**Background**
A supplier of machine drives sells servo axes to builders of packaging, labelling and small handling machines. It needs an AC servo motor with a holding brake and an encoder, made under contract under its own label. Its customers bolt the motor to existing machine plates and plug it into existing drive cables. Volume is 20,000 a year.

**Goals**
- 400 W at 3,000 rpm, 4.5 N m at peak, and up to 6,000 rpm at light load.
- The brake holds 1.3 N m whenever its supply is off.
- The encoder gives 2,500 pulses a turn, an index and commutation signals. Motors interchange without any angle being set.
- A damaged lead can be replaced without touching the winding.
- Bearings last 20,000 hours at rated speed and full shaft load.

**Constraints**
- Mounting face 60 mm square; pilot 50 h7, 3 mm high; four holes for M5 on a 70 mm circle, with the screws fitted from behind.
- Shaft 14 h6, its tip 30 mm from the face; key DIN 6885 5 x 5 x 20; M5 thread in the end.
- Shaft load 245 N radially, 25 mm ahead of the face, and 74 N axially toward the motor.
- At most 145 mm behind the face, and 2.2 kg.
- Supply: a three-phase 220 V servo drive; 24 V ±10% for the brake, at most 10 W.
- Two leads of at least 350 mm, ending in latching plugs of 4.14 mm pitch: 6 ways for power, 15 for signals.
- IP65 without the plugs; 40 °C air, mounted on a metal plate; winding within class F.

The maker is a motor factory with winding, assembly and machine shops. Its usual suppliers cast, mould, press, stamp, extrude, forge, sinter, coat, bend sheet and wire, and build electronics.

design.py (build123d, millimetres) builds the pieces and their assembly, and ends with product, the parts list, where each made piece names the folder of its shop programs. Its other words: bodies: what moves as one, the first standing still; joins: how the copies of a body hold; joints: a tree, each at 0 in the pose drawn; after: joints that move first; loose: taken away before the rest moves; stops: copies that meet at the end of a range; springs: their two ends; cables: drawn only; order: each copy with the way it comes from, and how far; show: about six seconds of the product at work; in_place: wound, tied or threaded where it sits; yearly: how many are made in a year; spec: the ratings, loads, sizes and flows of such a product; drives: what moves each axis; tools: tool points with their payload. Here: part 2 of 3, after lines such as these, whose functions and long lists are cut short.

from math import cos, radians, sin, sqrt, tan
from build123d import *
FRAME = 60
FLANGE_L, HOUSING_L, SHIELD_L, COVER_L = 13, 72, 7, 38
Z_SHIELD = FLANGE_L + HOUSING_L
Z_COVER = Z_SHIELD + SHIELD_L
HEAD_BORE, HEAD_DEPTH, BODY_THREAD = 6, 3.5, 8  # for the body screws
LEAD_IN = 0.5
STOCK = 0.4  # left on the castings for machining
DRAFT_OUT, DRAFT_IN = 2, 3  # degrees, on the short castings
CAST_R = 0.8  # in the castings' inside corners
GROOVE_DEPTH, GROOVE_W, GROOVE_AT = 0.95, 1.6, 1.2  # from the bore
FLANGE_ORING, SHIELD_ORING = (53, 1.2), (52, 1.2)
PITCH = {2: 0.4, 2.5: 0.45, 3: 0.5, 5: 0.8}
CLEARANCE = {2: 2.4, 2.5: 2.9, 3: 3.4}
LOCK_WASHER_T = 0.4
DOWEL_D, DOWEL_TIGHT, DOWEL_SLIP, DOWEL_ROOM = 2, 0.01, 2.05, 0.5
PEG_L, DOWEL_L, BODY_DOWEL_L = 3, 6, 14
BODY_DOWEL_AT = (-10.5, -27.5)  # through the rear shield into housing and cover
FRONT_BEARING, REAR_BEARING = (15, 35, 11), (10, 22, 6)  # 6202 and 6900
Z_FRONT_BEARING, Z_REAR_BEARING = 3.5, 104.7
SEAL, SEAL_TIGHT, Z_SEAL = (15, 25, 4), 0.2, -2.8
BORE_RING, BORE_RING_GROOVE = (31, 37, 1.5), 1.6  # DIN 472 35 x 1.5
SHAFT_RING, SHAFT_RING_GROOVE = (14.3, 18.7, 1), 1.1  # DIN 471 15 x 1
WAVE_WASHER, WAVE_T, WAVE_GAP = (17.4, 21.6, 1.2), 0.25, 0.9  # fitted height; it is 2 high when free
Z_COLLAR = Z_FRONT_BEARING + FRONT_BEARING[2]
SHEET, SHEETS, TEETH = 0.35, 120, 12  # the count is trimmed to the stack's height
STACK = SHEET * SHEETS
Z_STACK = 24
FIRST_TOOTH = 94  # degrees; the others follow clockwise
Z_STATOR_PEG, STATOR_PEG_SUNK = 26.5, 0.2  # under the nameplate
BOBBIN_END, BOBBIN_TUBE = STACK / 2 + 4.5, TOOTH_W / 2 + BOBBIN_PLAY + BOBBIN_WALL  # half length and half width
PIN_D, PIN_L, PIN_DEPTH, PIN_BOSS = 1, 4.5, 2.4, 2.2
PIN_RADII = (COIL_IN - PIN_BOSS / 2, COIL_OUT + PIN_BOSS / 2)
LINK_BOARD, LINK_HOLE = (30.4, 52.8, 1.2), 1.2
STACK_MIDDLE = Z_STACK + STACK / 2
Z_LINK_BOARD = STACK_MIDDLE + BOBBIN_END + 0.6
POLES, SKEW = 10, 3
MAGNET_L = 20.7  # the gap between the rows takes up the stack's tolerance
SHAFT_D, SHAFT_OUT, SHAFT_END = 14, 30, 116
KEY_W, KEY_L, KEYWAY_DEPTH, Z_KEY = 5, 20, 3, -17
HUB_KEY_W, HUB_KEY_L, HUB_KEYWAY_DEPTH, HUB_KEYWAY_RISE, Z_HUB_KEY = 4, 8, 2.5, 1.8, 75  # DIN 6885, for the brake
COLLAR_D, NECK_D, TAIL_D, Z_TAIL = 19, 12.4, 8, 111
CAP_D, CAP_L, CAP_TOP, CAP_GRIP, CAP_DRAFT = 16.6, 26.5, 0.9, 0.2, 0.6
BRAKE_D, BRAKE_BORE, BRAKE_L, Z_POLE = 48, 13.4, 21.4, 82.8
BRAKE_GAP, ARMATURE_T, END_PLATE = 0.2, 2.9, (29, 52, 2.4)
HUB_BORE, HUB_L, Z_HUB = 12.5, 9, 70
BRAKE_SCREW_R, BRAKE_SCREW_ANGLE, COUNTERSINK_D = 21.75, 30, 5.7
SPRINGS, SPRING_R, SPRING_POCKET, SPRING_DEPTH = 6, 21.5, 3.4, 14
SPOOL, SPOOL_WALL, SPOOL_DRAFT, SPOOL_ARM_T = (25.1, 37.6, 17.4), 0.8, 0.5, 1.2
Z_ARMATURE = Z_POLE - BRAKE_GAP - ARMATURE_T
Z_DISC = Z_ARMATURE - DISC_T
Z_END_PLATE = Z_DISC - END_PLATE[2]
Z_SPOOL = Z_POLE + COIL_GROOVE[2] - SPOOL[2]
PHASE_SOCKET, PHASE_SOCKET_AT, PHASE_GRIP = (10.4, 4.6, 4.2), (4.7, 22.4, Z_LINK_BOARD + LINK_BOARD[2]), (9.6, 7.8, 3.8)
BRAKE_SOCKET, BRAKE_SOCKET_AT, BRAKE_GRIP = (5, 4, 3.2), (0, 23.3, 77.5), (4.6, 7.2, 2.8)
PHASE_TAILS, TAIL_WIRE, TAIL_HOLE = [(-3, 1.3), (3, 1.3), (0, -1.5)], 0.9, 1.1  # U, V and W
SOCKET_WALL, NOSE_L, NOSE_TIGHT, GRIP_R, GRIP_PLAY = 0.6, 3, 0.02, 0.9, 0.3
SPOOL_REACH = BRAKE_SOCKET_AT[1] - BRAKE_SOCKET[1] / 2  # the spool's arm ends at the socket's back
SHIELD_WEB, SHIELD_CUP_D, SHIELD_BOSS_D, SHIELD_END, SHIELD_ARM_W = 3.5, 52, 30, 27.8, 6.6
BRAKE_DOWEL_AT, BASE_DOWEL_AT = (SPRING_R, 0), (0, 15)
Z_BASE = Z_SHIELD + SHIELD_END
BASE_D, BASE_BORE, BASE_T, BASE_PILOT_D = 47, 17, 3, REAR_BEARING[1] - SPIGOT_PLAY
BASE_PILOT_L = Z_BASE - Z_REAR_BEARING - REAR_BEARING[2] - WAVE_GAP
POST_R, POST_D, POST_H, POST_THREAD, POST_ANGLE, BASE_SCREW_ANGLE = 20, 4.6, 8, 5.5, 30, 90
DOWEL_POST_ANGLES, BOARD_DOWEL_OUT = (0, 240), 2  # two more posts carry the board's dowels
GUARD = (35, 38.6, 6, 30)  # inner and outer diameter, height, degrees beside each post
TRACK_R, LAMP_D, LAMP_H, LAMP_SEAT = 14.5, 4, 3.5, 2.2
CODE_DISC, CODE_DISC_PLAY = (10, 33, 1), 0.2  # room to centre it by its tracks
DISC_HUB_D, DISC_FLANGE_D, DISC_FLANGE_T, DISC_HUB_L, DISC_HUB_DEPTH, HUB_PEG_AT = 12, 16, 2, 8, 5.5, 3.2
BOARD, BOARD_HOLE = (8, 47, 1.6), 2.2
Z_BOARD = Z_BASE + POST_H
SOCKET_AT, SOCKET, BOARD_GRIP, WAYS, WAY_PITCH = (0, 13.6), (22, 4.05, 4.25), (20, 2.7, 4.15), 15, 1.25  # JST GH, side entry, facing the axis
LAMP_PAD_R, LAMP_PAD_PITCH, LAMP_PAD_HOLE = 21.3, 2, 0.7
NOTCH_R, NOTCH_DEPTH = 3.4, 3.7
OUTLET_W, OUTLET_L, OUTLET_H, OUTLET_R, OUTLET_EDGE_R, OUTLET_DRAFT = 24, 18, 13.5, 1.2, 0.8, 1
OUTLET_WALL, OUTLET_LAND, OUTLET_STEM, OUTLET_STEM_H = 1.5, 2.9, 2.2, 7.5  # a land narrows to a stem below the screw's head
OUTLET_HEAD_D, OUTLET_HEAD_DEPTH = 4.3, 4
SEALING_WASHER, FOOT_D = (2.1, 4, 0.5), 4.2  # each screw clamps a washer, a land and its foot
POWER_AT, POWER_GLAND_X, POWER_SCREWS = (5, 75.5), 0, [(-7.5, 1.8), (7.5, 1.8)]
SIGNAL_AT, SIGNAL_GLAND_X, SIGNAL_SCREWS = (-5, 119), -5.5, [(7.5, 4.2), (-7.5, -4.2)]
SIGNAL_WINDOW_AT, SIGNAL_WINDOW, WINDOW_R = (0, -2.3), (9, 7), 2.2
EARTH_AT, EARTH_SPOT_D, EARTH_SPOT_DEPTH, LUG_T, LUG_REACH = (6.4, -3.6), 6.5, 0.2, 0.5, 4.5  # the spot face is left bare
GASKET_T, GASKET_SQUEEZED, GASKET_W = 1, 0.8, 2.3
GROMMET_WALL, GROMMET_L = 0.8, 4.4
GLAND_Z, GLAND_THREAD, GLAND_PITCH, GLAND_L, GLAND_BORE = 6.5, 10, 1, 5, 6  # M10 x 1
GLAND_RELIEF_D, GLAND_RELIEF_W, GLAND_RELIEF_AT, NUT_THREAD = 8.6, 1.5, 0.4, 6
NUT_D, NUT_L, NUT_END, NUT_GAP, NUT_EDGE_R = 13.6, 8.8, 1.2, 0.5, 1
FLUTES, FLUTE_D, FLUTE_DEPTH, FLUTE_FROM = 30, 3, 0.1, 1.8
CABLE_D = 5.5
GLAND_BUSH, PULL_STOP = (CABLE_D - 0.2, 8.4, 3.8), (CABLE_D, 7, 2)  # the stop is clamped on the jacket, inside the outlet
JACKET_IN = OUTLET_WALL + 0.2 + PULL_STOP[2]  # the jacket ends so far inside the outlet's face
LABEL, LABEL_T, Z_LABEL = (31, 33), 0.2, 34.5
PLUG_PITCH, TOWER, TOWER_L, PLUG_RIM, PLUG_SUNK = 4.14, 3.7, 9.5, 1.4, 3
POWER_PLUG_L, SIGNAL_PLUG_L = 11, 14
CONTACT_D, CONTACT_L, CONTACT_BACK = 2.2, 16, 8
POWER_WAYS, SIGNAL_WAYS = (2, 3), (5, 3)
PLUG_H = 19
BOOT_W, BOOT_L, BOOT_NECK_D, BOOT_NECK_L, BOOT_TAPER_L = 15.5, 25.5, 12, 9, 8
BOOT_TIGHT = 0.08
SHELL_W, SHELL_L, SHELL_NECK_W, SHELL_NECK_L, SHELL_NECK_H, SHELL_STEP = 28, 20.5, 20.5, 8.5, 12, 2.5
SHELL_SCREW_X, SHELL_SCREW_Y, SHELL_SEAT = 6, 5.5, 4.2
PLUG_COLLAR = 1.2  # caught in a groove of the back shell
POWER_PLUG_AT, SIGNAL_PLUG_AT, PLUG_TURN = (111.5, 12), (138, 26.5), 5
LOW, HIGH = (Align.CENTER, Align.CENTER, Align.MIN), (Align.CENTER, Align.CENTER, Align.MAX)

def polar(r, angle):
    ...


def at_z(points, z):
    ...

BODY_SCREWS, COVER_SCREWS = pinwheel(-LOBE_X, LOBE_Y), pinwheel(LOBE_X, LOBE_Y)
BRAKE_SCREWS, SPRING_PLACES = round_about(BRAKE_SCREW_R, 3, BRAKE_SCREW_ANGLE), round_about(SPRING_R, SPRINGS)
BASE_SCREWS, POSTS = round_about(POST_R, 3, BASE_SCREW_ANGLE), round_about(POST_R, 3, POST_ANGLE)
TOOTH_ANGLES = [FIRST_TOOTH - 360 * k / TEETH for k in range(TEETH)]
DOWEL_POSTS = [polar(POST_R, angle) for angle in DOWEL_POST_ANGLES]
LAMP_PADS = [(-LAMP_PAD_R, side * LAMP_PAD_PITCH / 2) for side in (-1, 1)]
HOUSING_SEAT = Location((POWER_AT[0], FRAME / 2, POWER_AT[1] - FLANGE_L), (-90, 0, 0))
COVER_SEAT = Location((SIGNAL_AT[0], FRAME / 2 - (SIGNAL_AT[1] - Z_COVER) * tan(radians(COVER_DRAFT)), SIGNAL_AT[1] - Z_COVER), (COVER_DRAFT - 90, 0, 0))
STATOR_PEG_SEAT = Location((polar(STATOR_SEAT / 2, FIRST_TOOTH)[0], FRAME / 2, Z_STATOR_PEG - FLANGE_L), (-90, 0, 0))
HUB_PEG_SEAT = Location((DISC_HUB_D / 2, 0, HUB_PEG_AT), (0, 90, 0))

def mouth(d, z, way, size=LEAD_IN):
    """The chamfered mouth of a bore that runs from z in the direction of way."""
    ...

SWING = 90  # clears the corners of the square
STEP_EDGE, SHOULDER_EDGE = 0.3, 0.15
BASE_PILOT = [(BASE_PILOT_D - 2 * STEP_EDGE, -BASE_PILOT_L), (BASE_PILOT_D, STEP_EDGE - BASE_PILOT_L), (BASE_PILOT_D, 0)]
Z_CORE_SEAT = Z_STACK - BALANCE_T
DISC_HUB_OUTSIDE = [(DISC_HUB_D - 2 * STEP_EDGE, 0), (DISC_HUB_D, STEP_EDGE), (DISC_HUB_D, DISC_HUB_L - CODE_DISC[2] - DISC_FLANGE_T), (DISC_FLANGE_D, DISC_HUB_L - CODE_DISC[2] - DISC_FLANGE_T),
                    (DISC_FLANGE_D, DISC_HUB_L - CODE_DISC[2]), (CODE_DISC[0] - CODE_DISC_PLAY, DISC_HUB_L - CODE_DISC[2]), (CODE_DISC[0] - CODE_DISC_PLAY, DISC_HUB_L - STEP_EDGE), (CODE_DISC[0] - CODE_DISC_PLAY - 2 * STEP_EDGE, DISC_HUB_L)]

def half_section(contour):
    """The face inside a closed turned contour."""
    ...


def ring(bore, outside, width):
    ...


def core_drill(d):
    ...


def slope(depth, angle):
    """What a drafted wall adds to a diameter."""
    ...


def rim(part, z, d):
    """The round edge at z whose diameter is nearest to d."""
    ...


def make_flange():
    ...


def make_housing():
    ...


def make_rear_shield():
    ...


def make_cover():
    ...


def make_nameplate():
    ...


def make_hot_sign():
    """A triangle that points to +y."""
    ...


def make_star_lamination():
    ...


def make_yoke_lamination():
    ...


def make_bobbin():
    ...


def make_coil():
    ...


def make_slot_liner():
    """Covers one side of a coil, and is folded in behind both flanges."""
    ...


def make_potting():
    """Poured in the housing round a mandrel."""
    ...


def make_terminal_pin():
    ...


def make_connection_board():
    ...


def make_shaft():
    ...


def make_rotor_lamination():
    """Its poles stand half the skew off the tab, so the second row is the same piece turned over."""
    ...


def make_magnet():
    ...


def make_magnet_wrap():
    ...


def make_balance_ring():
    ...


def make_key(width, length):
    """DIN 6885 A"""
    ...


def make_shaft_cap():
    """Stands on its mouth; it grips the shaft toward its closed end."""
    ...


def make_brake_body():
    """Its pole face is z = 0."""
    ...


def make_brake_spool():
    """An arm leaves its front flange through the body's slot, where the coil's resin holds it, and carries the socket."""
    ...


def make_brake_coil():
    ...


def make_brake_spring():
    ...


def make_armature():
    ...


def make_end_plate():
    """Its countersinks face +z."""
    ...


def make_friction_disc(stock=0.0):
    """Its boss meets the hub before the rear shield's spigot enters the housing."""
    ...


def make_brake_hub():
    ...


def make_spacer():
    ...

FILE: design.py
# Encoder

def encoder_base_casting():
    front = -BASE_PILOT_L - STOCK
    with BuildPart() as casting:
        pilot = BASE_PILOT_D + 2 * STOCK
        revolve(half_section([(BASE_BORE, front), (pilot, front), (pilot + slope(BASE_PILOT_L, 5), -STOCK), (BASE_D, -STOCK),
                              (BASE_D - slope(BASE_T + STOCK, DRAFT_IN), BASE_T), (BASE_BORE + slope(BASE_T - front, 4.5), BASE_T)]))
        inner, outer, height, arc = GUARD
        with BuildSketch(Plane.XY.offset(BASE_T)):
            for k in range(3):
                SlotArc(CenterArc((0, 0), (inner + outer) / 4, POST_ANGLE + 120 * k - arc / 2, arc), (outer - inner) / 2 + 0.4)
        extrude(amount=height - BASE_T, taper=DRAFT_IN)
        with Locations(*at_z(POSTS + DOWEL_POSTS, BASE_T)):
            Cone((POST_D + slope(POST_H - BASE_T, 2.5)) / 2, POST_D / 2, POST_H + STOCK - BASE_T, align=LOW)
        fillet([e for e in casting.edges().filter_by_position(Axis.Z, BASE_T - 0.01, BASE_T + 0.01) if e.length < BASE_BORE] + [rim(casting, -STOCK, pilot)], CAST_R / 2)
    return casting.part


def make_encoder_base():
    with BuildPart() as base:
        add(encoder_base_casting())
        revolve(half_section([(0, -BASE_PILOT_L), *BASE_PILOT, (SWING, 0), (SWING, POST_H), (0, POST_H)]), mode=Mode.INTERSECT)
        with Locations(*BASE_SCREWS):
            Hole(CLEARANCE[2.5] / 2)
        with Locations(*at_z(POSTS, POST_H)):
            Hole(2 / 2, POST_THREAD)
            Hole(core_drill(2) / 2, POST_THREAD + 3 * PITCH[2])
        with Locations((-TRACK_R, 0, BASE_T)):
            Hole((LAMP_D + 0.1) / 2, LAMP_SEAT)
        with Locations(BASE_DOWEL_AT, *DOWEL_POSTS):
            Hole(DOWEL_D / 2)
    return base.part


def make_disc_hub():
    with BuildPart() as hub:
        revolve(half_section([*DISC_HUB_OUTSIDE, (CLEARANCE[3], DISC_HUB_L), (CLEARANCE[3], DISC_HUB_DEPTH), (TAIL_D, DISC_HUB_DEPTH), *mouth(TAIL_D, 0, 1, STEP_EDGE)[::-1]]))
        with Locations(HUB_PEG_SEAT):
            Hole(DOWEL_D / 2, DISC_HUB_D / 2)
    return hub.part


def make_code_disc():
    return ring(*CODE_DISC)


def make_lamp():
    with BuildPart() as lamp:
        Cylinder(LAMP_D / 2, LAMP_H, align=LOW)
        fillet(lamp.edges().group_by(Axis.Z)[-1], 0.8)
    return lamp.part


def make_encoder_board():
    with BuildPart() as board:
        add(ring(*BOARD))
        with Locations(*POSTS):
            Hole(BOARD_HOLE / 2)
        with Locations(*DOWEL_POSTS):
            Hole(DOWEL_SLIP / 2)
        with Locations(*LAMP_PADS):
            Hole(LAMP_PAD_HOLE / 2)
    return board.part


# Sockets and plugs inside the motor

def nose(socket, tight=0.0):
    """What goes into a socket, from its mouth toward -y; two keys keep it from going in the wrong way up."""
    width, height = socket[0] - 4 * SOCKET_WALL + tight, socket[2] - 2 * SOCKET_WALL + tight
    with BuildPart() as part:
        with BuildSketch(Plane.XZ):
            with Locations((0, socket[2] / 2)):
                Rectangle(width, height)
                with Locations((0, -height / 4)):
                    Rectangle(width + 2 * SOCKET_WALL, height / 2)
        extrude(amount=NOSE_L)
    return part.part


def make_socket(size, tails=()):
    with BuildPart() as socket:
        Box(*size, align=LOW)
        with Locations((0, size[1] / 2, 0)):
            add(nose(size), mode=Mode.SUBTRACT)
        for tail in tails:
            with Locations(tail):
                Cylinder(TAIL_WIRE / 2, LINK_BOARD[2], align=HIGH)
    return socket.part


def make_inner_plug(socket, grip):
    """Its origin is under the socket's mouth."""
    with BuildPart() as plug:
        with BuildSketch(Plane.XZ):
            with Locations((0, socket[2] / 2)):
                RectangleRounded(grip[0], grip[2], GRIP_R)
        extrude(amount=-grip[1])
        add(nose(socket, NOSE_TIGHT))
    return plug.part


# Outlets

def outlet_outside(gland_x):
    with BuildPart() as outside:
        with BuildSketch():
            RectangleRounded(OUTLET_W, OUTLET_L, OUTLET_R)
        extrude(amount=OUTLET_H, taper=OUTLET_DRAFT)
        fillet(outside.edges().group_by(Axis.Z)[-1], OUTLET_EDGE_R)
        with Locations(Location((gland_x, OUTLET_L / 2 - 1, GLAND_Z), (-90, 0, 0))):
            Cylinder(GLAND_THREAD / 2, GLAND_L + 1, align=LOW)
        chamfer(outside.edges().group_by(Axis.Y)[-1], LEAD_IN)
    return outside.part


def outlet_hollow(screws, land, height):
    with BuildPart() as hollow:
        with BuildSketch() as plan:
            Rectangle(OUTLET_W - 2 * OUTLET_WALL, OUTLET_L - 2 * OUTLET_WALL)
            for x, y in screws:
                in_corner = abs(y) > OUTLET_L / 5
                with Locations((x * (1 + 3 / abs(x)), y * (1 + 3 * in_corner / abs(y)))):
                    RectangleRounded(2 * land + 6, 2 * land + 6 * in_corner, land - 0.4, mode=Mode.SUBTRACT)
            fillet([v for v in plan.vertices() if abs(v.X) > OUTLET_W / 2 - OUTLET_WALL - 0.01 or abs(v.Y) > OUTLET_L / 2 - OUTLET_WALL - 0.01], 0.7)
        extrude(amount=height)
        draft(hollow.faces().filter_by(lambda f: abs(f.normal_at().Z) < 0.01), Plane.XY, OUTLET_DRAFT)
    return hollow.part


def outlet_room(screws):
    """The hollow, between the lands that the screws pass through."""
    with BuildPart() as room:
        add(outlet_hollow(screws, OUTLET_LAND, OUTLET_H - OUTLET_WALL))
        add(outlet_hollow(screws, OUTLET_STEM, OUTLET_STEM_H))
    return room.part


def outlet_moulding(gland_x, screws):
    seat = OUTLET_H - OUTLET_HEAD_DEPTH
    with BuildPart() as box:
        add(outlet_outside(gland_x))
        add(outlet_room(screws), mode=Mode.SUBTRACT)
        with Locations(*screws):  # feet, which stop the gasket's squeeze
            Cone((FOOT_D - slope(GASKET_SQUEEZED, DRAFT_IN)) / 2, FOOT_D / 2, GASKET_SQUEEZED, align=HIGH)
        with Locations(Location((gland_x, OUTLET_L / 2 - OUTLET_WALL - 0.6, GLAND_Z), (-90, 0, 0))):
            Cone(GLAND_BORE / 2, (GLAND_BORE + slope(8, OUTLET_DRAFT)) / 2, GLAND_L + OUTLET_WALL + 0.6, align=LOW, mode=Mode.SUBTRACT)
        with Locations(*at_z(screws, seat)):
            Cone((OUTLET_HEAD_D - slope(OUTLET_HEAD_DEPTH, OUTLET_DRAFT)) / 2, OUTLET_HEAD_D / 2, OUTLET_HEAD_DEPTH, align=LOW, mode=Mode.SUBTRACT)
            Cone((2.2 + slope(seat, 0.6)) / 2, 2.2 / 2, seat + GASKET_SQUEEZED, align=HIGH, mode=Mode.SUBTRACT)
    return box.part


def outlet(gland_x, screws):
    with BuildPart() as box:
        add(outlet_moulding(gland_x, screws))
        with BuildSketch(Plane.XZ.offset(-OUTLET_L / 2 - GLAND_RELIEF_AT)):  # a relief, as the thread is cut after moulding
            with Locations((gland_x, GLAND_Z)):
                Circle(GLAND_THREAD / 2 + 1)
                Circle(GLAND_RELIEF_D / 2, mode=Mode.SUBTRACT)
        extrude(amount=-GLAND_RELIEF_W, mode=Mode.SUBTRACT)
    return box.part


def make_power_outlet():
    return outlet(POWER_GLAND_X, POWER_SCREWS)


def make_encoder_outlet():
    return outlet(SIGNAL_GLAND_X, SIGNAL_SCREWS)


def make_outlet_gasket():
    with BuildPart() as gasket:
        with BuildSketch():
            RectangleRounded(OUTLET_W, OUTLET_L, OUTLET_R)
            RectangleRounded(OUTLET_W - 2 * GASKET_W, OUTLET_L - 2 * GASKET_W, 0.5, mode=Mode.SUBTRACT)
        extrude(amount=GASKET_T)
    return gasket.part


def make_sealing_washer():
    return ring(*SEALING_WASHER)


def make_gland_bush():
    return ring(*GLAND_BUSH)


def make_pull_stop():
    return ring(*PULL_STOP)


def make_grommet():
    """Lines the cover's window; the outlet holds its rim down."""
    width, length = SIGNAL_WINDOW
    with BuildPart() as grommet:
        with BuildSketch():
            RectangleRounded(width + 2 * GROMMET_WALL, length + 2 * GROMMET_WALL, WINDOW_R + GROMMET_WALL)
        extrude(amount=GASKET_SQUEEZED)
        with BuildSketch():
            RectangleRounded(width, length, WINDOW_R)
        extrude(amount=-GROMMET_L, taper=OUTLET_DRAFT)
        with BuildSketch(Plane.XY.offset(GASKET_SQUEEZED)):
            RectangleRounded(width - 2 * GROMMET_WALL, length - 2 * GROMMET_WALL, WINDOW_R - GROMMET_WALL)
        extrude(amount=-GROMMET_L - GASKET_SQUEEZED, taper=OUTLET_DRAFT, mode=Mode.SUBTRACT)
    return grommet.part


def gland_nut_moulding():
    core, floor = GLAND_THREAD - GLAND_PITCH, NUT_L - NUT_END
    with BuildPart() as nut:
        Cone(NUT_D / 2, (NUT_D - slope(NUT_L, OUTLET_DRAFT)) / 2, NUT_L, align=LOW)
        fillet(nut.edges().group_by(Axis.Z)[-1], NUT_EDGE_R)
        with Locations((0, 0, FLUTE_FROM)), PolarLocations((NUT_D + FLUTE_D) / 2 - FLUTE_DEPTH, FLUTES):
            Cone(FLUTE_D / 2, (FLUTE_D + slope(NUT_L, OUTLET_DRAFT)) / 2, NUT_L, align=LOW, mode=Mode.SUBTRACT)
        revolve(half_section([(0, 0), *mouth(core + slope(floor, 0.6), 0, 1, 0.7), (core, floor), (GLAND_BORE, floor), *mouth(GLAND_BORE, NUT_L, -1)[::-1], (0, NUT_L)]), mode=Mode.SUBTRACT)
    return nut.part


def make_gland_nut():
    with BuildPart() as nut:
        add(gland_nut_moulding())
        Hole(GLAND_THREAD / 2, NUT_THREAD)
    return nut.part


def make_earth_lug():
    """A ring terminal whose barrel stands up beside the screw."""
    bend = LUG_REACH - 1.2
    with BuildPart() as lug:
        with BuildSketch():
            Circle(2.8)
            Rectangle(bend + LUG_T, 2, align=(Align.MAX, Align.CENTER))
            Circle(3.2 / 2, mode=Mode.SUBTRACT)
        extrude(amount=LUG_T)
        with Locations((-bend - LUG_T / 2, 0, 0)):
            Box(LUG_T, 2, 2, align=LOW)
        with Locations((-LUG_REACH, 0, 4.5)):
            Cylinder(1.25, 3.2, align=HIGH)
            Hole(0.8, 2.5)
    return lug.part


# Plugs: y is the way that they mate

def ways(columns, rows):
    return [((i - (columns - 1) / 2) * PLUG_PITCH, (j - (rows - 1) / 2) * PLUG_PITCH) for i in range(columns) for j in range(rows)]


def plug_size(columns, rows):
    return columns * PLUG_PITCH + PLUG_RIM, rows * PLUG_PITCH + PLUG_RIM


def plug_housing(columns, rows, length):
    width, height = plug_size(columns, rows)
    with BuildPart() as housing:
        Box(width, length, height, align=(Align.CENTER, Align.MIN, Align.CENTER))
        fillet(housing.edges().filter_by(Axis.Y), 0.5)
        with BuildSketch(Plane.XZ.offset(-length)):
            with Locations(*ways(columns, rows)):
                RectangleRounded(TOWER, TOWER, 0.4)
            with Locations(*ways(columns, rows)[::4]):  # these towers are round and key the plug
                Rectangle(TOWER, TOWER, mode=Mode.SUBTRACT)
                Circle(TOWER / 2)
        extrude(amount=-TOWER_L)
        with Locations(*[Location((x, 0, z), (90, 0, 0)) for x, z in ways(columns, rows)]):
            Hole(CONTACT_D / 2)
    return housing.part


def make_power_plug():
    side = plug_size(*POWER_WAYS)[0] / 2
    with BuildPart() as plug:
        add(plug_housing(*POWER_WAYS, POWER_PLUG_L))
        with BuildSketch():  # the latch
            Polygon((-side, 3.5), (-side, 6), (-side - 0.9, 7), (-side - 1.5, 14.5), (-side - 0.4, 14.5), (-side - 0.4, 15.5), (-side - 1.7, 18), (-side - 3, 18), (-side - 2, 3.5), align=None)
        extrude(amount=2, both=True)
    return plug.part


def make_encoder_plug():
    width, height = plug_size(*SIGNAL_WAYS)
    side = height / 2
    with BuildPart() as plug:
        add(plug_housing(*SIGNAL_WAYS, SIGNAL_PLUG_L))
        with BuildSketch(Plane.XZ):
            Rectangle(width + PLUG_COLLAR, height + PLUG_COLLAR)
            Rectangle(width - 1, height - 1, mode=Mode.SUBTRACT)
        extrude(amount=-PLUG_COLLAR)
        with BuildSketch(Plane.YZ):  # the latch, underneath
            Polygon((3.5, -side), (3.5, -side - 2), (21, -side - 2.4), (21, -side - 1.4), (18.5, -side - 0.2), (17.5, -side - 0.2), (17.5, -side - 1.2), (7, -side - 0.9), (6, -side), align=None)
        extrude(amount=2, both=True)
    return plug.part


def make_contact():
    with BuildPart() as contact:
        Cylinder(CONTACT_D / 2, CONTACT_L, align=LOW)
        Hole(1.6 / 2, 4)
        with Locations((0, 0, CONTACT_L)):
            Hole(1.4 / 2, 8)
    return contact.part


def make_power_boot():
    width, height = plug_size(*POWER_WAYS)
    with BuildPart() as boot:
        for y, w, h in ((BOOT_NECK_L, BOOT_NECK_D + 0.6, BOOT_NECK_D + 3), (BOOT_NECK_L + BOOT_TAPER_L, BOOT_W, PLUG_H), (BOOT_L, BOOT_W, PLUG_H)):
            with BuildSketch(Plane.XZ.offset(-y)):
                RectangleRounded(w, h, 1.5)
        loft(ruled=True)
        with Locations(Rot(-90, 0, 0)):
            Cylinder(BOOT_NECK_D / 2, BOOT_NECK_L, align=LOW)
            Hole(CABLE_D / 2)
        chamfer(boot.edges().group_by(Axis.Y)[0], LEAD_IN)
        with Locations((0, BOOT_L, 0)):
            Box(width - BOOT_TIGHT, 2 * PLUG_SUNK, height - BOOT_TIGHT, mode=Mode.SUBTRACT)
            Box(width - 1.6, 2 * (BOOT_L - BOOT_NECK_L - 1), height - 1.6, mode=Mode.SUBTRACT)
    return boot.part


def make_back_shell():
    """One of two like halves: each has a seat for one screw's head and a pocket for the other's nut."""
    width, height = plug_size(*SIGNAL_WAYS)
    shoulder = SHELL_NECK_L + SHELL_STEP
    with BuildPart() as shell:
        with BuildSketch() as plan:
            Polygon((SHELL_NECK_W / 2, 0), (SHELL_NECK_W / 2, SHELL_NECK_L), (SHELL_W / 2, shoulder + 0.5), (SHELL_W / 2, SHELL_L),
                    (-SHELL_W / 2, SHELL_L), (-SHELL_W / 2, shoulder + 0.5), (-SHELL_NECK_W / 2, SHELL_NECK_L), (-SHELL_NECK_W / 2, 0), align=None)
            fillet(plan.vertices(), 0.8)
        extrude(amount=PLUG_H / 2)
        with BuildSketch(Plane.YZ):
            Polygon((0, SHELL_NECK_H / 2), (shoulder - 1, SHELL_NECK_H / 2), (shoulder + 3.5, PLUG_H / 2), (0, PLUG_H / 2), align=None)
        extrude(amount=SHELL_W, both=True, mode=Mode.SUBTRACT)
        with Locations((0, SHELL_L, 0)):
            Box(width, 2 * PLUG_SUNK, height, mode=Mode.SUBTRACT)
            Box(width - 1.6, 2 * (SHELL_L - shoulder + 1.5), SHELL_NECK_H - 2, mode=Mode.SUBTRACT)
        with Locations((0, SHELL_L - PLUG_SUNK + PLUG_COLLAR / 2, 0)):
            Box(width + PLUG_COLLAR, PLUG_COLLAR, height + PLUG_COLLAR, mode=Mode.SUBTRACT)
        with Locations(Rot(-90, 0, 0)):
            Hole(CABLE_D / 2)
        with Locations((-SHELL_SCREW_X, SHELL_SCREW_Y, SHELL_NECK_H / 2)):
            CounterBoreHole(CLEARANCE[2] / 2, 2.2, SHELL_NECK_H / 2 - SHELL_SEAT)
        with BuildSketch(Plane.XY.offset(SHELL_SEAT)):
            with Locations((SHELL_SCREW_X, SHELL_SCREW_Y)):
                RegularPolygon(4.1 / 2, 6, major_radius=False)
        extrude(amount=SHELL_SEAT, mode=Mode.SUBTRACT)
        with Locations((SHELL_SCREW_X, SHELL_SCREW_Y)):
            Hole(CLEARANCE[2] / 2)
    return shell.part


# Standard parts

def make_cap_screw(d, length):
    """ISO 4762"""
    head, key = {2: (3.8, 1.5), 2.5: (4.5, 2), 3: (5.5, 2.5)}[d]
    with BuildPart() as screw:
        revolve(half_section([(0, -length), (0.76 * d, -length), (d, 0.12 * d - length), (d, 0), (head, 0), (head, 0.9 * d), (head - 0.16 * d, d), (0, d)]))
        with BuildSketch(Plane.XY.offset(d)):
            RegularPolygon(key / 2, 6, major_radius=False)
        extrude(amount=-0.55 * d, mode=Mode.SUBTRACT)
    return screw.part


def make_pan_screw(d, length):
    """ISO 7045"""
    head, high = {2: (4, 1.6), 3: (5.6, 2.4)}[d]
    with BuildPart() as screw:
        Cylinder(head / 2, high, align=LOW)
        fillet(screw.edges().group_by(Axis.Z)[-1], high / 2)
        Cylinder(d / 2, length, align=HIGH)
        chamfer(screw.edges().group_by(Axis.Z)[0], 0.12 * d)
        with Locations((0, 0, high)):
            Box(d, d / 4, high, mode=Mode.SUBTRACT)
            Box(d / 4, d, high, mode=Mode.SUBTRACT)
    return screw.part


def make_countersunk_screw(d, length):
    """ISO 10642"""
    with BuildPart() as screw:
        revolve(half_section([(0, -length), (0.8 * d, -length), (d, 0.1 * d - length), (d, -0.62 * d), (2.24 * d, 0), (0, 0)]))
        with BuildSketch():
            RegularPolygon(0.3 * d, 6, major_radius=False)
        extrude(amount=-0.44 * d, mode=Mode.SUBTRACT)
    return screw.part


def make_dowel(length):
    """ISO 2338"""
    with BuildPart() as dowel:
        Cylinder((DOWEL_D + DOWEL_TIGHT) / 2, length, align=LOW)
        chamfer(dowel.edges().filter_by(GeomType.CIRCLE), 0.2)
    return dowel.part


def make_nut():
    """ISO 4032 M2"""
    with BuildPart() as nut:
        with BuildSketch():
            RegularPolygon(4 / 2, 6, major_radius=False)
        extrude(amount=1.6)
        Hole(2 / 2)
    return nut.part


def make_lock_washer(d):
    """DIN 6798 A"""
    outside = d + 3
    with BuildPart() as washer:
        add(ring(d + 0.2, outside, LOCK_WASHER_T))
        with PolarLocations(outside / 2, 9):
            Box(1.4, 0.3, 2 * LOCK_WASHER_T, mode=Mode.SUBTRACT)
    return washer.part


def make_inner_ring(bore, outside, width):
    return ring(bore, bore + 0.32 * (outside - bore), width)


def make_outer_ring(bore, outside, width):
    with BuildPart() as outer:
        add(ring(bore + 0.345 * (outside - bore), outside, width))
        chamfer(outer.edges().filter_by(GeomType.CIRCLE).group_by(SortBy.RADIUS)[-1], 0.3)
    return outer.part


def make_o_ring(bore, cord):
    with BuildPart() as o_ring:
        Torus((bore + cord) / 2, cord / 2)
    return o_ring.part


def make_circlip(bore, outside, width):
    with BuildPart() as clip:
        add(ring(bore, outside, width))
        with Locations((0, outside / 2, 0)):
            Box(outside / 8, outside / 2, 2 * width, mode=Mode.SUBTRACT)
        with Locations(*[(side * outside / 8, sqrt((bore + outside) ** 2 / 16 - outside ** 2 / 64)) for side in (1, -1)]):
            Hole((outside - bore) / 8)
    return clip.part


def make_wave_washer():
    bore, outside, high = WAVE_WASHER
    rise = (high - WAVE_T) / 2
    with BuildPart() as washer:
        waves = [Edge.make_spline([Vector(*polar(d / 2, a), rise * (1 + cos(radians(3 * a)))) for a in range(0, 360, 15)], periodic=True) for d in (bore, outside)]
        extrude(Face.make_surface_from_curves(*waves), WAVE_T, dir=(0, 0, 1))
    return washer.part


def make_lip_seal():
    bore, outside, width = SEAL
    with BuildPart() as seal:
        revolve(half_section([(bore + 1.4, 0), (outside - 0.6, 0), (outside + SEAL_TIGHT, 0.4), (outside + SEAL_TIGHT, width - 0.6), (outside - 0.6, width), (outside - 2.6, width), (outside - 2.6, 1.3),
                              (bore + 3.4, 1.3), (bore + 2.6, width - 0.5), (bore + 0.8, width - 0.5), (bore - 0.2, width - 1.2), (bore + 1.4, 1.2)]))
    return seal.part


MOTOR = Location((0, 0, FRAME / 2), (90, 0, 0))
FRONT, REAR, UP, DOWN = [0, 1, 0], [0, -1, 0], [0, 0, 1], [0, 0, -1]


def on_axis(z, turn=0):
    return MOTOR * Location((0, 0, z), (0, 0, turn))


def placed(points, z):
    return [MOTOR * Pos(x, y, z) for x, y in points]


def point(frame, *xyz):
    return [round(v, 3) for v in (frame * Pos(*xyz)).position]


def heading(frame, *xyz):
    return [round(v, 5) for v in ((frame * Pos(*xyz)).position - frame.position).normalized()]


OVER = Rot(0, 180, 0)
POWER_SEAT, SIGNAL_SEAT = on_axis(FLANGE_L) * HOUSING_SEAT, on_axis(Z_COVER) * COVER_SEAT
POWER_OUTLET, SIGNAL_OUTLET = POWER_SEAT * Pos(0, 0, GASKET_SQUEEZED), SIGNAL_SEAT * Pos(0, 0, GASKET_SQUEEZED)
GLANDS = [box * Location((x, OUTLET_L / 2, GLAND_Z), (-90, 0, 0)) for box, x in ((POWER_OUTLET, POWER_GLAND_X), (SIGNAL_OUTLET, SIGNAL_GLAND_X))]
OUTLET_SCREW_SEATS = [box * Pos(x, y, OUTLET_H - OUTLET_HEAD_DEPTH) for box, screws in ((POWER_OUTLET, POWER_SCREWS), (SIGNAL_OUTLET, SIGNAL_SCREWS)) for x, y in screws]
BOOT = Location((*POWER_PLUG_AT, PLUG_H / 2), (0, 0, PLUG_TURN))
SHELL = Location((*SIGNAL_PLUG_AT, PLUG_H / 2), (0, 0, PLUG_TURN))
POWER_PLUG, SIGNAL_PLUG = BOOT * Pos(0, BOOT_L - PLUG_SUNK, 0), SHELL * Pos(0, SHELL_L - PLUG_SUNK, 0)
# The three inner sockets, and their mouths
BOARD_SEAT, PHASE_SEAT, BRAKE_SOCKET_SEAT = MOTOR * Location((*SOCKET_AT, Z_BOARD + BOARD[2]), (0, 0, 180)), MOTOR * Pos(*PHASE_SOCKET_AT), MOTOR * Pos(*BRAKE_SOCKET_AT)
BOARD_MOUTH, PHASE_MOUTH, BRAKE_MOUTH = [seat * Pos(0, size[1] / 2) for seat, size in ((BOARD_SEAT, SOCKET), (PHASE_SEAT, PHASE_SOCKET), (BRAKE_SOCKET_SEAT, BRAKE_SOCKET))]
EARTH_SEAT = POWER_SEAT * Pos(*EARTH_AT, -EARTH_SPOT_DEPTH)
GROOVE_MIDDLE = GROOVE_AT + GROOVE_W / 2
MAGNET_PLACES = [on_axis(Z_STACK + row * (STACK - MAGNET_L), (row - 0.5) * SKEW + 360 * k / POLES) for row in (0, 1) for k in range(POLES)]

if __name__ == "__main__":
    star, yoke, core = make_star_lamination(), make_yoke_lamination(), make_rotor_lamination()
    bobbin, coil, liner, pin, magnet = make_bobbin(), make_coil(), make_slot_liner(), make_terminal_pin(), make_magnet()
    balance, spring, spacer, gasket, gland_nut = make_balance_ring(), make_brake_spring(), make_spacer(), make_outlet_gasket(), make_gland_nut()
    peg, dowel, lock_washer, hot_sign = make_dowel(PEG_L), make_dowel(DOWEL_L), make_lock_washer(3), make_hot_sign()
    o_ring, bush, pull_stop, contact, shell, nut = make_o_ring(*SHIELD_ORING), make_gland_bush(), make_pull_stop(), make_contact(), make_back_shell(), make_nut()
    flange_screw, shield_screw, sealing_washer = make_cap_screw(3, 16), make_cap_screw(3, 10), make_sealing_washer()
    cover_screw, outlet_screw, short_screw = make_cap_screw(3, 40), make_cap_screw(2, 14), make_cap_screw(2.5, 8)
    plate_screw, board_screw, shell_screw = make_countersunk_screw(2.5, 12), make_pan_screw(2, 6), make_pan_screw(2, 10)
    assembly = Compound(children=[
        on_axis(FLANGE_L) * make_housing(),  # Housing-1
        MOTOR * make_flange(),  # Flange-1
        on_axis(Z_SHIELD) * make_rear_shield(),  # Rear shield-1
        on_axis(Z_COVER) * make_cover(),  # Cover-1

        on_axis(FLANGE_L + GROOVE_MIDDLE) * make_o_ring(*FLANGE_ORING),  # Flange O-ring-1
        *[on_axis(z) * o_ring for z in (Z_SHIELD - GROOVE_MIDDLE, Z_COVER + GROOVE_MIDDLE)],  # Shield O-ring
        *[place * OVER * flange_screw for place in placed(BODY_SCREWS, HEAD_DEPTH)],  # Flange screw
        *[place * shield_screw for place in placed(BODY_SCREWS, Z_COVER - HEAD_DEPTH)],  # Shield screw
        *[place * cover_screw for place in placed(COVER_SCREWS, Z_COVER + COVER_L - NOTCH_DEPTH)],  # Cover screw
        MOTOR * Pos(*BODY_DOWEL_AT, Z_SHIELD + (SHIELD_L - BODY_DOWEL_L) / 2) * make_dowel(BODY_DOWEL_L),  # Body dowel-1
        on_axis(FLANGE_L) * STATOR_PEG_SEAT * Pos(0, 0, -STATOR_PEG_SUNK - PEG_L) * peg,  # Stator peg-1
        Pos(0, -Z_LABEL, FRAME) * make_nameplate(),  # Nameplate-1
        *[MOTOR * Location((side * FRAME / 2, 0, Z_LABEL), (0, side * 90, 0)) * hot_sign for side in (1, -1)],  # Hot sign
        *[on_axis(Z_STACK + k * SHEET, FIRST_TOOTH) * star for k in range(SHEETS)],  # Star lamination
        *[on_axis(Z_STACK + k * SHEET, FIRST_TOOTH) * yoke for k in range(SHEETS)],  # Yoke lamination
        *[on_axis(STACK_MIDDLE, a) * bobbin for a in TOOTH_ANGLES],  # Bobbin
        *[on_axis(STACK_MIDDLE, a) * coil for a in TOOTH_ANGLES],  # Stator coil
        *[on_axis(STACK_MIDDLE, a) * Rot(turn, 0, 0) * liner for a in TOOTH_ANGLES for turn in (0, 180)],  # Slot liner
        *[on_axis(STACK_MIDDLE, a) * Pos(r, 0, BOBBIN_END - PIN_DEPTH) * pin for a in TOOTH_ANGLES for r in PIN_RADII],  # Terminal pin
        on_axis(Z_LINK_BOARD) * make_connection_board(),  # Connection board-1
        PHASE_SEAT * make_socket(PHASE_SOCKET, PHASE_TAILS),  # Phase socket-1
        PHASE_MOUTH * make_inner_plug(PHASE_SOCKET, PHASE_GRIP),  # Phase plug-1
        MOTOR * make_potting(),  # Potting-1
        MOTOR * make_shaft(),  # Shaft-1
        MOTOR * Location((SHAFT_D / 2 - KEYWAY_DEPTH, 0, Z_KEY), (0, 90, 0)) * make_key(KEY_W, KEY_L),  # Key-1
        MOTOR * Location((HUB_BORE / 2 - HUB_KEYWAY_DEPTH, 0, Z_HUB_KEY), (0, 90, 0)) * make_key(HUB_KEY_W, HUB_KEY_L),  # Hub key-1
        on_axis(CAP_L - CAP_TOP - SHAFT_OUT) * Rot(180, 0, 0) * make_shaft_cap(),  # Shaft cap-1
        *[on_axis(Z_STACK + (k + row) * SHEET) * Rot(180 * row, 0, 0) * core for row in (0, 1) for k in range(row * SHEETS // 2, (row + 1) * SHEETS // 2)],  # Rotor lamination
        *[place * magnet for place in MAGNET_PLACES],  # Magnet
        on_axis(Z_STACK) * make_magnet_wrap(),  # Magnet wrap-1
        *[on_axis(z) * balance for z in (Z_CORE_SEAT, Z_STACK + STACK)],  # Balance ring
        on_axis(Z_FRONT_BEARING) * make_inner_ring(*FRONT_BEARING),  # Front bearing inner-1
        on_axis(Z_FRONT_BEARING) * make_outer_ring(*FRONT_BEARING),  # Front bearing outer-1
        on_axis(Z_REAR_BEARING) * make_inner_ring(*REAR_BEARING),  # Rear bearing inner-1
        on_axis(Z_REAR_BEARING) * make_outer_ring(*REAR_BEARING),  # Rear bearing outer-1
        on_axis(Z_COLLAR) * make_circlip(*BORE_RING),  # Bore circlip-1
        on_axis(Z_FRONT_BEARING - SHAFT_RING[2]) * make_circlip(*SHAFT_RING),  # Shaft circlip-1
        on_axis(Z_REAR_BEARING + REAR_BEARING[2] + (WAVE_GAP - WAVE_WASHER[2]) / 2) * make_wave_washer(),  # Wave washer-1
        on_axis(Z_SEAL) * make_lip_seal(),  # Lip seal-1
        on_axis(Z_POLE) * make_brake_body(),  # Brake body-1
        on_axis(Z_SPOOL) * make_brake_spool(),  # Brake spool-1
        on_axis(Z_SPOOL + SPOOL_WALL) * make_brake_coil(),  # Brake coil-1
        BRAKE_SOCKET_SEAT * make_socket(BRAKE_SOCKET),  # Brake socket-1
        BRAKE_MOUTH * make_inner_plug(BRAKE_SOCKET, BRAKE_GRIP),  # Brake plug-1
        *[place * spring for place in placed(SPRING_PLACES, Z_POLE - BRAKE_GAP)],  # Brake spring
        on_axis(Z_ARMATURE) * make_armature(),  # Armature-1
        on_axis(Z_DISC) * make_friction_disc(),  # Friction disc-1
        on_axis(Z_HUB) * make_brake_hub(),  # Brake hub-1
        on_axis(Z_DISC) * OVER * make_end_plate(),  # End plate-1
        *[place * spacer for place in placed(BRAKE_SCREWS, Z_DISC)],  # Spacer
        *[place * OVER * plate_screw for place in placed(BRAKE_SCREWS, Z_END_PLATE + (COUNTERSINK_D - 2.24 * 2.5) / 2)],  # End plate screw
        *[place * short_screw for place in placed(BRAKE_SCREWS, Z_POLE + BRAKE_L + SHIELD_WEB)],  # Brake screw
        MOTOR * Pos(*BRAKE_DOWEL_AT, Z_POLE + BRAKE_L + SHIELD_WEB - DOWEL_L) * dowel,  # Brake dowel-1
        on_axis(Z_BASE) * make_encoder_base(),  # Encoder base-1
        *[place * short_screw for place in placed(BASE_SCREWS, Z_BASE + BASE_T)],  # Base screw
        MOTOR * Pos(*BASE_DOWEL_AT, Z_BASE + BASE_T - DOWEL_L) * dowel,  # Base dowel-1
        *[place * dowel for place in placed(DOWEL_POSTS, Z_BOARD + BOARD_DOWEL_OUT - DOWEL_L)],  # Board dowel
        MOTOR * Pos(-TRACK_R, 0, Z_BASE + BASE_T - LAMP_SEAT) * make_lamp(),  # Encoder lamp-1
        on_axis(Z_TAIL) * make_disc_hub(),  # Disc hub-1
        on_axis(Z_TAIL) * HUB_PEG_SEAT * Pos(0, 0, -PEG_L) * peg,  # Hub peg-1
        on_axis(Z_TAIL + DISC_HUB_L - CODE_DISC[2]) * make_code_disc(),  # Code disc-1
        on_axis(Z_TAIL + DISC_HUB_L) * lock_washer,  # Centre washer-1
        on_axis(Z_TAIL + DISC_HUB_L + LOCK_WASHER_T) * make_cap_screw(3, 8),  # Centre screw-1
        on_axis(Z_BOARD) * make_encoder_board(),  # Encoder board-1
        *[place * board_screw for place in placed(POSTS, Z_BOARD + BOARD[2])],  # Board screw
        BOARD_SEAT * make_socket(SOCKET),  # Board socket-1
        BOARD_MOUTH * make_inner_plug(SOCKET, BOARD_GRIP),  # Board plug-1
        POWER_OUTLET * make_power_outlet(),  # Power outlet-1
        SIGNAL_OUTLET * make_encoder_outlet(),  # Encoder outlet-1
        *[seat * gasket for seat in (POWER_SEAT, SIGNAL_SEAT)],  # Outlet gasket
        *[seat * sealing_washer for seat in OUTLET_SCREW_SEATS],  # Sealing washer
        *[seat * Pos(0, 0, SEALING_WASHER[2]) * outlet_screw for seat in OUTLET_SCREW_SEATS],  # Outlet screw
        *[gland * Pos(0, 0, NUT_GAP) * gland_nut for gland in GLANDS],  # Gland nut
        *[gland * Pos(0, 0, (GLAND_L + NUT_GAP + NUT_L - NUT_END - GLAND_BUSH[2]) / 2) * bush for gland in GLANDS],  # Gland bush
        *[gland * Pos(0, 0, -JACKET_IN) * pull_stop for gland in GLANDS],  # Pull stop
        SIGNAL_SEAT * Pos(*SIGNAL_WINDOW_AT) * make_grommet(),  # Grommet-1
        *[EARTH_SEAT * Pos(0, 0, z) * lock_washer for z in (0, LOCK_WASHER_T + LUG_T)],  # Earth washer
        EARTH_SEAT * Pos(0, 0, LOCK_WASHER_T) * make_earth_lug(),  # Earth lug-1
        EARTH_SEAT * Pos(0, 0, 2 * LOCK_WASHER_T + LUG_T) * make_pan_screw(3, 6),  # Earth screw-1
        BOOT * make_power_boot(),  # Power boot-1
        POWER_PLUG * make_power_plug(),  # Power plug-1
        SIGNAL_PLUG * make_encoder_plug(),  # Encoder plug-1
        *[plug * Location((x, length - CONTACT_BACK, z), (-90, 0, 0)) * contact
          for plug, size, length in ((POWER_PLUG, POWER_WAYS, POWER_PLUG_L), (SIGNAL_PLUG, SIGNAL_WAYS, SIGNAL_PLUG_L)) for x, z in ways(*size)],  # Contact
        *[SHELL * Rot(0, turn, 0) * shell for turn in (0, 180)],  # Back shell
        *[SHELL * Rot(0, turn, 0) * Pos(-SHELL_SCREW_X, SHELL_SCREW_Y, SHELL_SEAT) * shell_screw for turn in (0, 180)],  # Shell screw
        *[SHELL * Rot(0, turn, 0) * Pos(SHELL_SCREW_X, SHELL_SCREW_Y, SHELL_SEAT) * nut for turn in (180, 0)],  # Shell nut
    ])

POWER_COURSE = [(17, -43, 66.5), (35.5, -38, 63), (54, -36.5, 56.5), (71.5, -38, 48.5), (88, -45, 43), (100.5, -56.5, 42.5), (108, -69.5, 40), (118.5, -79.5, 36),
                (135, -80, 29), (146.5, -68, 21.5), (150, -50.5, 16), (141.5, -34, 11), (125, -24.5, 16), (113, -24.5, 32.5), (107, -35.5, 48.5), (104.5, -53, 58.5),
                (105.5, -72.5, 53.5), (109, -80.5, 35), (115, -71.5, 19), (118.5, -54.5, 14), (118.5, -37.5, 15.5), (117, -20.5, 14.5), (114, -4.5, 11.5)]
SIGNAL_COURSE = [(3.5, -81.5, 78), (20.5, -74.5, 83), (37.5, -70.5, 77.5), (52.5, -70, 67.5), (66.5, -69.5, 56.5), (83, -69, 48.5), (101.5, -71, 46), (121, -74, 46),
                 (139, -77, 39), (150, -74.5, 22), (146, -61.5, 6), (130, -47.5, 3.5), (112, -40, 13), (103, -45.5, 31.5), (108.5, -56.5, 48.5), (120, -72.5, 52.5),
                 (131.5, -84.5, 43), (140, -84, 27), (143.5, -71.5, 15), (143, -54, 13), (141, -35.5, 18.5), (139.5, -15, 18), (139, 5.5, 13)]
PHASE_D, BRAKE_CORE_D, SIGNAL_CORE_D, LAMP_CORE_D, COIL_LEAD_D = 1.4, 0.9, 0.6, 0.6, 0.5
LEAD_LEAN = 15  # degrees, where a lead leaves its nut
# In the encoder outlet: the middle of the bundle, its wide side and its heading
OUTLET_COURSE = [((SIGNAL_GLAND_X, OUTLET_L / 2 - JACKET_IN, GLAND_Z), (1, 0, 0), (0, -1, 0)), ((-3, 0.8, 6), (1, 0.5, 0), (0.5, -1, -0.4)),
                 ((0, -2.8, -1), (1, 0, 0), (0, -0.15, -1)), ((0, -3.7, -5.2), (1, 0, 0), (0, -0.3, -1))]
# Over the encoder's board: the middle of the bundle and its heading in degrees
SERVICE_LOOP, Z_SERVICE_LOOP = [((-9.5, 20.3), 205), ((-15.5, 14), 245), ((-18.5, 2), 272), ((-15, -10), 310), ((-6, -12.5), 20), ((0, -3), 90)], Z_BOARD + 5


def through(frame, at, way):
    return ["frame", point(frame, *at), heading(frame, *way)]


def cable(d, colour, *stations):
    return {"d": d, "finish": f"{colour} rubber", "through": list(stations)}


def lead(gland, course, shell):
    start = [through(gland, (0, 0, -JACKET_IN), (0, 0, 1)), through(gland, (LEAD_IN, 0, NUT_GAP + NUT_L), (tan(radians(LEAD_LEAN)), 0, 1))]
    end = [through(shell, (0, y, 0), (0, 1, 0)) for y in (0, SHELL_NECK_L + 1)]
    stops = [Vector(p) for p in (start[-1][1], *course, end[0][1])]
    middle = [["frame", list(b), [round(v, 3) for v in ((b - a).normalized() * (c - b).length + (c - b).normalized() * (b - a).length).normalized()]] for a, b, c in zip(stops, stops[1:], stops[2:])]
    return cable(CABLE_D, "black", *start, *middle, *end)


def power_core(d, colour, x, z, *onward):
    """From the jacket's end into the power outlet, at x and z from the lead's middle."""
    return cable(d, colour, through(POWER_OUTLET, (x, OUTLET_L / 2 - JACKET_IN, GLAND_Z + z), (0, -1, 0)), *onward)


def into_plug(mouth_at, socket, grip, x):
    """Where a core enters the back of an inner plug."""
    return through(mouth_at, (x, grip[1], socket[2] / 2), (0, -1, 0))


def phase_core(colour, x, z, way):
    """A quarter turn from the jacket's end down into the phase plug."""
    start, end = through(POWER_OUTLET, (x, OUTLET_L / 2 - JACKET_IN, GLAND_Z + z), (x / 6, -1, 0)), into_plug(PHASE_MOUTH, PHASE_SOCKET, PHASE_GRIP, PHASE_TAILS[way][0])
    arc = Edge.make_tangent_arc(start[1], start[2], end[1])
    return cable(PHASE_D, colour, start, through(Location(), tuple(arc @ 0.5), tuple(arc % 0.5)), end)


def brake_core(x, z, side):
    """Over the phase cores, and down to its way in the brake's plug."""
    return power_core(BRAKE_CORE_D, "yellow", x, z, through(POWER_OUTLET, (x - 1.8, -0.5, GLAND_Z + z), (-0.5, -1, -0.3)), into_plug(BRAKE_MOUTH, BRAKE_SOCKET, BRAKE_GRIP, side * 0.75))


def coil_lead(side):
    """A sleeved end of the brake's coil: out through the body's slot, and along the spool's arm to the socket."""
    x = side * 0.75
    return cable(COIL_LEAD_D, "yellow", through(MOTOR, (x, SPOOL[1] / 2 - 0.3, Z_SPOOL + 2), (0, 1, 0)), through(MOTOR, (x, SPOOL_REACH + 0.9, Z_SPOOL), (0, 0, -1)),
                 through(MOTOR, (x, SPOOL_REACH + 0.9, BRAKE_SOCKET_AT[2] + BRAKE_SOCKET[2]), (0, 0, -1)))


def signal_core(k, colour):
    """Down through the window and round the service loop, which lets the cover stand 60 mm back while the plug is mated."""
    spot = ((k // 3 - 2) * 0.7, (k % 3 - 1) * 0.7, 0)
    outlet_part = [through(SIGNAL_OUTLET, Plane(at, side, way).from_local_coords(spot), way) for at, side, way in OUTLET_COURSE]
    loop = [through(MOTOR, Plane((*at, Z_SERVICE_LOOP), (*polar(1, a + 90), 0), (*polar(1, a), 0)).from_local_coords(spot), (*polar(1, a), 0)) for at, a in SERVICE_LOOP]
    return cable(SIGNAL_CORE_D, colour, *outlet_part, *loop, into_plug(BOARD_MOUTH, SOCKET, BOARD_GRIP, (k - (WAYS - 1) / 2) * WAY_PITCH))


def plug_core(d, colour, shell, plug, length, x, z):
    """From the jacket's end in the back shell to a contact."""
    return cable(d, colour, through(shell, (x / 6, SHELL_NECK_L + 1, z / 6), (x / 9, 1, z / 12)), through(plug, (x, 0, z), (0, 1, 0)), through(plug, (x, length - CONTACT_BACK + 2, z), (0, 1, 0)))


def copies(name, count, first=1):
    return [f"{name}-{k}" for k in range(first, first + count)]


def put(names, way, travel):
    return {"put": [names] if isinstance(names, str) else names, "from": way, "travel": travel}


def stacked(names, way, travel):
    return [put(name, way, travel) for name in names]


def wound(name):
    return {"put": [name], "in_place": "wound"}


def bonded(names):
    return [[a, b, "glue"] for a, b in zip(names, names[1:])]


def made(name, material, finish, **more):
    return {name: {"folder": name.lower().replace(" ", "_"), "material": material, "finish": finish, **more}}


def bought(name, kind, finish=None, material=None, grams=None, **more):
    given = {"finish": finish, "material": material, "grams": grams}
    return {name: {"bought": kind, **{key: value for key, value in given.items() if value}, **more}}


def gland_thread(x):
    return [{"male": True, "d": GLAND_THREAD, "pitch": GLAND_PITCH, "from": [x, OUTLET_L / 2, GLAND_Z], "to": [x, OUTLET_L / 2 + GLAND_L, GLAND_Z]}]


STARS, YOKES, CORES = copies("Star lamination", SHEETS), copies("Yoke lamination", SHEETS), copies("Rotor lamination", SHEETS)
PACKS = CORES[:SHEETS // 2], CORES[SHEETS // 2:]
MAGNETS, PINS, LINERS, BRAKE_SPRINGS = copies("Magnet", 2 * POLES), copies("Terminal pin", 2 * TEETH), copies("Slot liner", 2 * TEETH), copies("Brake spring", SPRINGS)
POWER_CONTACTS, SIGNAL_CONTACTS = copies("Contact", len(ways(*POWER_WAYS))), copies("Contact", WAYS, len(ways(*POWER_WAYS)) + 1)
BLACK, RED, RED_NYLON = "#17181b paint", "#a31e27 paint", "#ab242b plastic"
POWER_COLOURS = [(PHASE_D, "red"), (PHASE_D, "white"), (PHASE_D, "black"), (PHASE_D, "green"), (BRAKE_CORE_D, "yellow"), (BRAKE_CORE_D, "yellow")]
SIGNAL_COLOURS = ["red", "black", "grey", *[colour for colour in ("blue", "green", "yellow", "brown", "orange", "white") for _ in range(2)]]

product = {
    "name": "AC servo motor with holding brake, 60 mm frame, 400 W",
    "yearly": 20000,
    "pieces": {
        **made("Flange", "aluminium A380", BLACK),
        **made("Housing", "aluminium 6063-T6", BLACK),
        **made("Rear shield", "aluminium A380", BLACK),
        **made("Cover", "aluminium A380", RED),
        **made("Nameplate", "PET", "white plastic"),
        **made("Star lamination", "electrical steel M270-35A", "steel"),
        **made("Yoke lamination", "electrical steel M270-35A", "steel"),
        **made("Rotor lamination", "electrical steel M270-35A", "steel"),
        **made("Bobbin", "PPS-GF40", "#b9a27a plastic"),
        **made("Connection board", "FR4", "green plastic"),
        **made("Shaft", "steel C45", "steel"),
        **made("Balance ring", "brass C360", "brass"),
        **made("Shaft cap", "TPE", "#c9c93c plastic"),
        **made("Brake body", "mild steel S235", "zinc steel"),
        **made("Brake spool", "PBT-GF30 V0", "blue plastic"),
        **made("Brake spring", "spring steel", "steel"),
        **made("Armature", "steel DC01", "steel"),
        **made("End plate", "steel DC01", "steel"),
        **made("Friction disc", "bakelite", "#5a3826 plastic"),  # the fibre-filled friction grade, 0.4 on phosphated steel
        **made("Brake hub", "sintered steel", "steel"),
        **made("Spacer", "stainless steel 303", "steel"),
        **made("Encoder base", "zinc", "zinc"),
        **made("Disc hub", "aluminium 6061-T6", "aluminium"),
        **made("Encoder board", "FR4", "green plastic"),
        **made("Power outlet", "PA6-GF30 V0", RED_NYLON, threads=gland_thread(POWER_GLAND_X)),
        **made("Encoder outlet", "PA6-GF30 V0", RED_NYLON, threads=gland_thread(SIGNAL_GLAND_X)),
        **made("Gland nut", "PA6", "#c0302f plastic", threads=[{"male": False, "d": GLAND_THREAD, "pitch": GLAND_PITCH, "from": [0, 0, 0], "to": [0, 0, NUT_THREAD]}]),
        **made("Outlet gasket", "rubber NBR", "black rubber"),
        **made("Grommet", "rubber NBR", "black rubber"),
        **bought("Stator coil", "enamelled copper wire 0.45 mm grade 2 class H, 53 turns, layer wound, 0.61 ohm", "copper", "copper", 8.1),
        **bought("Slot liner", "aramid insulating paper 0.13 mm class H, creased, adhesive backed", "#e9e2c8 plastic", "aramid paper", 0.07),
        **bought("Potting", "thermally conductive epoxy potting resin, class F", "black plastic", "epoxy resin", 25),
        **bought("Brake coil", "enamelled copper wire 0.212 mm class F, 1480 turns, layer wound, 72 ohm, for 24 V 8 W", "copper", "copper", 47),
        **bought("Terminal pin", "tinned bobbin pin 1 x 4.5", "tin", "brass C260"),
        **bought("Magnet", "NdFeB N48SH arc magnet 20.7 x 9 x 3, nickel plated", "nickel", "NdFeB", 3.8),
        **bought("Magnet wrap", "resin-impregnated glass banding tape 0.15 mm", "#d8c070 plastic", "glass fibre tape", 1.2),
        **bought("Key", "parallel key DIN 6885 A 5 x 5 x 20", "steel", "steel C45"),
        **bought("Hub key", "parallel key DIN 6885 A 4 x 4 x 8", "steel", "steel C45"),
        # Both bearings are sealed, and have C3 clearance for their m5 seats
        **bought("Front bearing inner", "BEARING 6202 2RS C3", "steel", "bearing steel 100Cr6"), **bought("Front bearing outer", "BEARING 6202 2RS C3", "steel", "bearing steel 100Cr6"),
        **bought("Rear bearing inner", "BEARING 6900 2RS C3", "steel", "bearing steel 100Cr6"), **bought("Rear bearing outer", "BEARING 6900 2RS C3", "steel", "bearing steel 100Cr6"),
        **bought("Bore circlip", "circlip DIN 472 35 x 1.5", "blackened steel", "spring steel", flexible=True),
        **bought("Shaft circlip", "circlip DIN 471 15 x 1", "blackened steel", "spring steel", flexible=True),
        **bought("Wave washer", "bearing preload wave washer 21.6 x 17.4 x 0.25, free height 2", "steel", "spring steel", flexible=True),
        **bought("Lip seal", "rotary shaft seal 15 x 25 x 4 FKM", "black rubber", "rubber FKM", 2),
        **bought("Flange O-ring", "ORING 53x1.2"), **bought("Shield O-ring", "ORING 52x1.2"),
        **bought("Gland bush", "cable gland sealing bush 5.3 x 8.4 x 3.8 NBR", "black rubber", "rubber NBR"),
        **bought("Pull stop", "nylon cable clamp ring 5.5 x 7 x 2, a cable grip", "white plastic", "PA6"),
        **bought("Sealing washer", "nylon sealing washer 2.1 x 4 x 0.5", "black plastic", "PA6"),
        **bought("Hot sign", "warning label ISO 7010 W017 hot surface, 25 mm triangle, black on yellow polyester, adhesive for 120 C", "yellow plastic", "PET"),
        **bought("Code disc", "glass code disc 33 x 10 x 1, 1250 lines with index and 10-pole commutation tracks", "clear", "glass", 2),  # the receiver gives two pulses a line
        **bought("Encoder lamp", "collimated infrared LED 850 nm 20 mA, 4 mm can with flying leads", "nickel", "steel", 0.3),
        **bought("Board socket", "JST GH socket SM15B-GHS-TB, 15 ways, 1 A, 105 C", "white plastic", "PA9T", 0.6),
        **bought("Board plug", "JST GH plug GHR-15V-S, 15 ways, 1 A, 105 C", "white plastic", "PBT", 0.5),
        **bought("Phase socket", "keyed side-entry board socket, 3 ways, 3 mm pitch, 600 V 10 A, 150 C", "black plastic", "LCP", 0.5),
        **bought("Phase plug", "keyed crimp plug, 3 ways, 3 mm pitch, 600 V 10 A, 150 C", "black plastic", "LCP", 0.7),
        **bought("Brake socket", "keyed socket with solder tails, 2 ways, 1.5 mm pitch, 50 V 2 A, 150 C", "white plastic", "LCP", 0.1),
        **bought("Brake plug", "keyed crimp plug, 2 ways, 1.5 mm pitch, 50 V 2 A, 150 C", "white plastic", "LCP", 0.2),
        **bought("Earth lug", "ring terminal M3, bent 90 degrees, for 0.75 mm2", "tin", "copper"),
        **bought("Power plug", "Mini-Universal MATE-N-LOK plug housing, 6 ways, 600 V 9 A", "#d6d6cc plastic", "PA6", 2.5),
        **bought("Encoder plug", "Mini-Universal MATE-N-LOK plug housing, 15 ways", "#e0ddc8 plastic", "PA6", 5.5),
        **bought("Contact", "Mini-Universal MATE-N-LOK crimp contact, 9 A", "tin", "brass C260", 0.25),
        **bought("Power boot", "strain relief boot for a 6-way plug", "#202224 plastic", "PVC", 5),
        **bought("Back shell", "strain relief half shell for a 15-way plug", "#202224 plastic", "PA6", 3),
        **bought("Flange screw", "ISO4762 M3x16"), **bought("Shield screw", "ISO4762 M3x10"),
        **bought("Cover screw", "ISO4762 M3x40", "zinc steel"), **bought("Outlet screw", "ISO4762 M2x14"),
        **bought("Brake screw", "ISO4762 M2.5x8"), **bought("Base screw", "ISO4762 M2.5x8"), **bought("Centre screw", "ISO4762 M3x8"),
        **bought("End plate screw", "ISO10642 M2.5x12"), **bought("Board screw", "ISO7045 M2x6"), **bought("Earth screw", "ISO7045 M3x6"),
        **bought("Centre washer", "serrated lock washer DIN 6798 A 3.2", "zinc steel", "spring steel"),
        **bought("Earth washer", "serrated lock washer DIN 6798 A 3.2", "zinc steel", "spring steel"),
        **bought("Shell screw", "ISO7045 M2x10"), **bought("Shell nut", "ISO4032 M2"),
        **bought("Stator peg", "ISO2338 2x3"), **bought("Hub peg", "ISO2338 2x3"), **bought("Body dowel", "ISO2338 2x14"),
        **bought("Brake dowel", "ISO2338 2x6"), **bought("Base dowel", "ISO2338 2x6"), **bought("Board dowel", "ISO2338 2x6"),
    },
    "bodies": {
        "frame": ["Housing-1"],
        "rotor": ["Shaft-1", "Key-1", "Hub key-1", *CORES, *MAGNETS, "Magnet wrap-1", *copies("Balance ring", 2), "Front bearing inner-1", "Rear bearing inner-1", "Shaft circlip-1",
                  "Brake hub-1", "Disc hub-1", "Hub peg-1", "Code disc-1", "Centre washer-1", "Centre screw-1",
                  "Friction disc-1"],  # it turns with the hub but floats along its splines
        "armature": ["Armature-1"],
        "cap": ["Shaft cap-1"],
    },
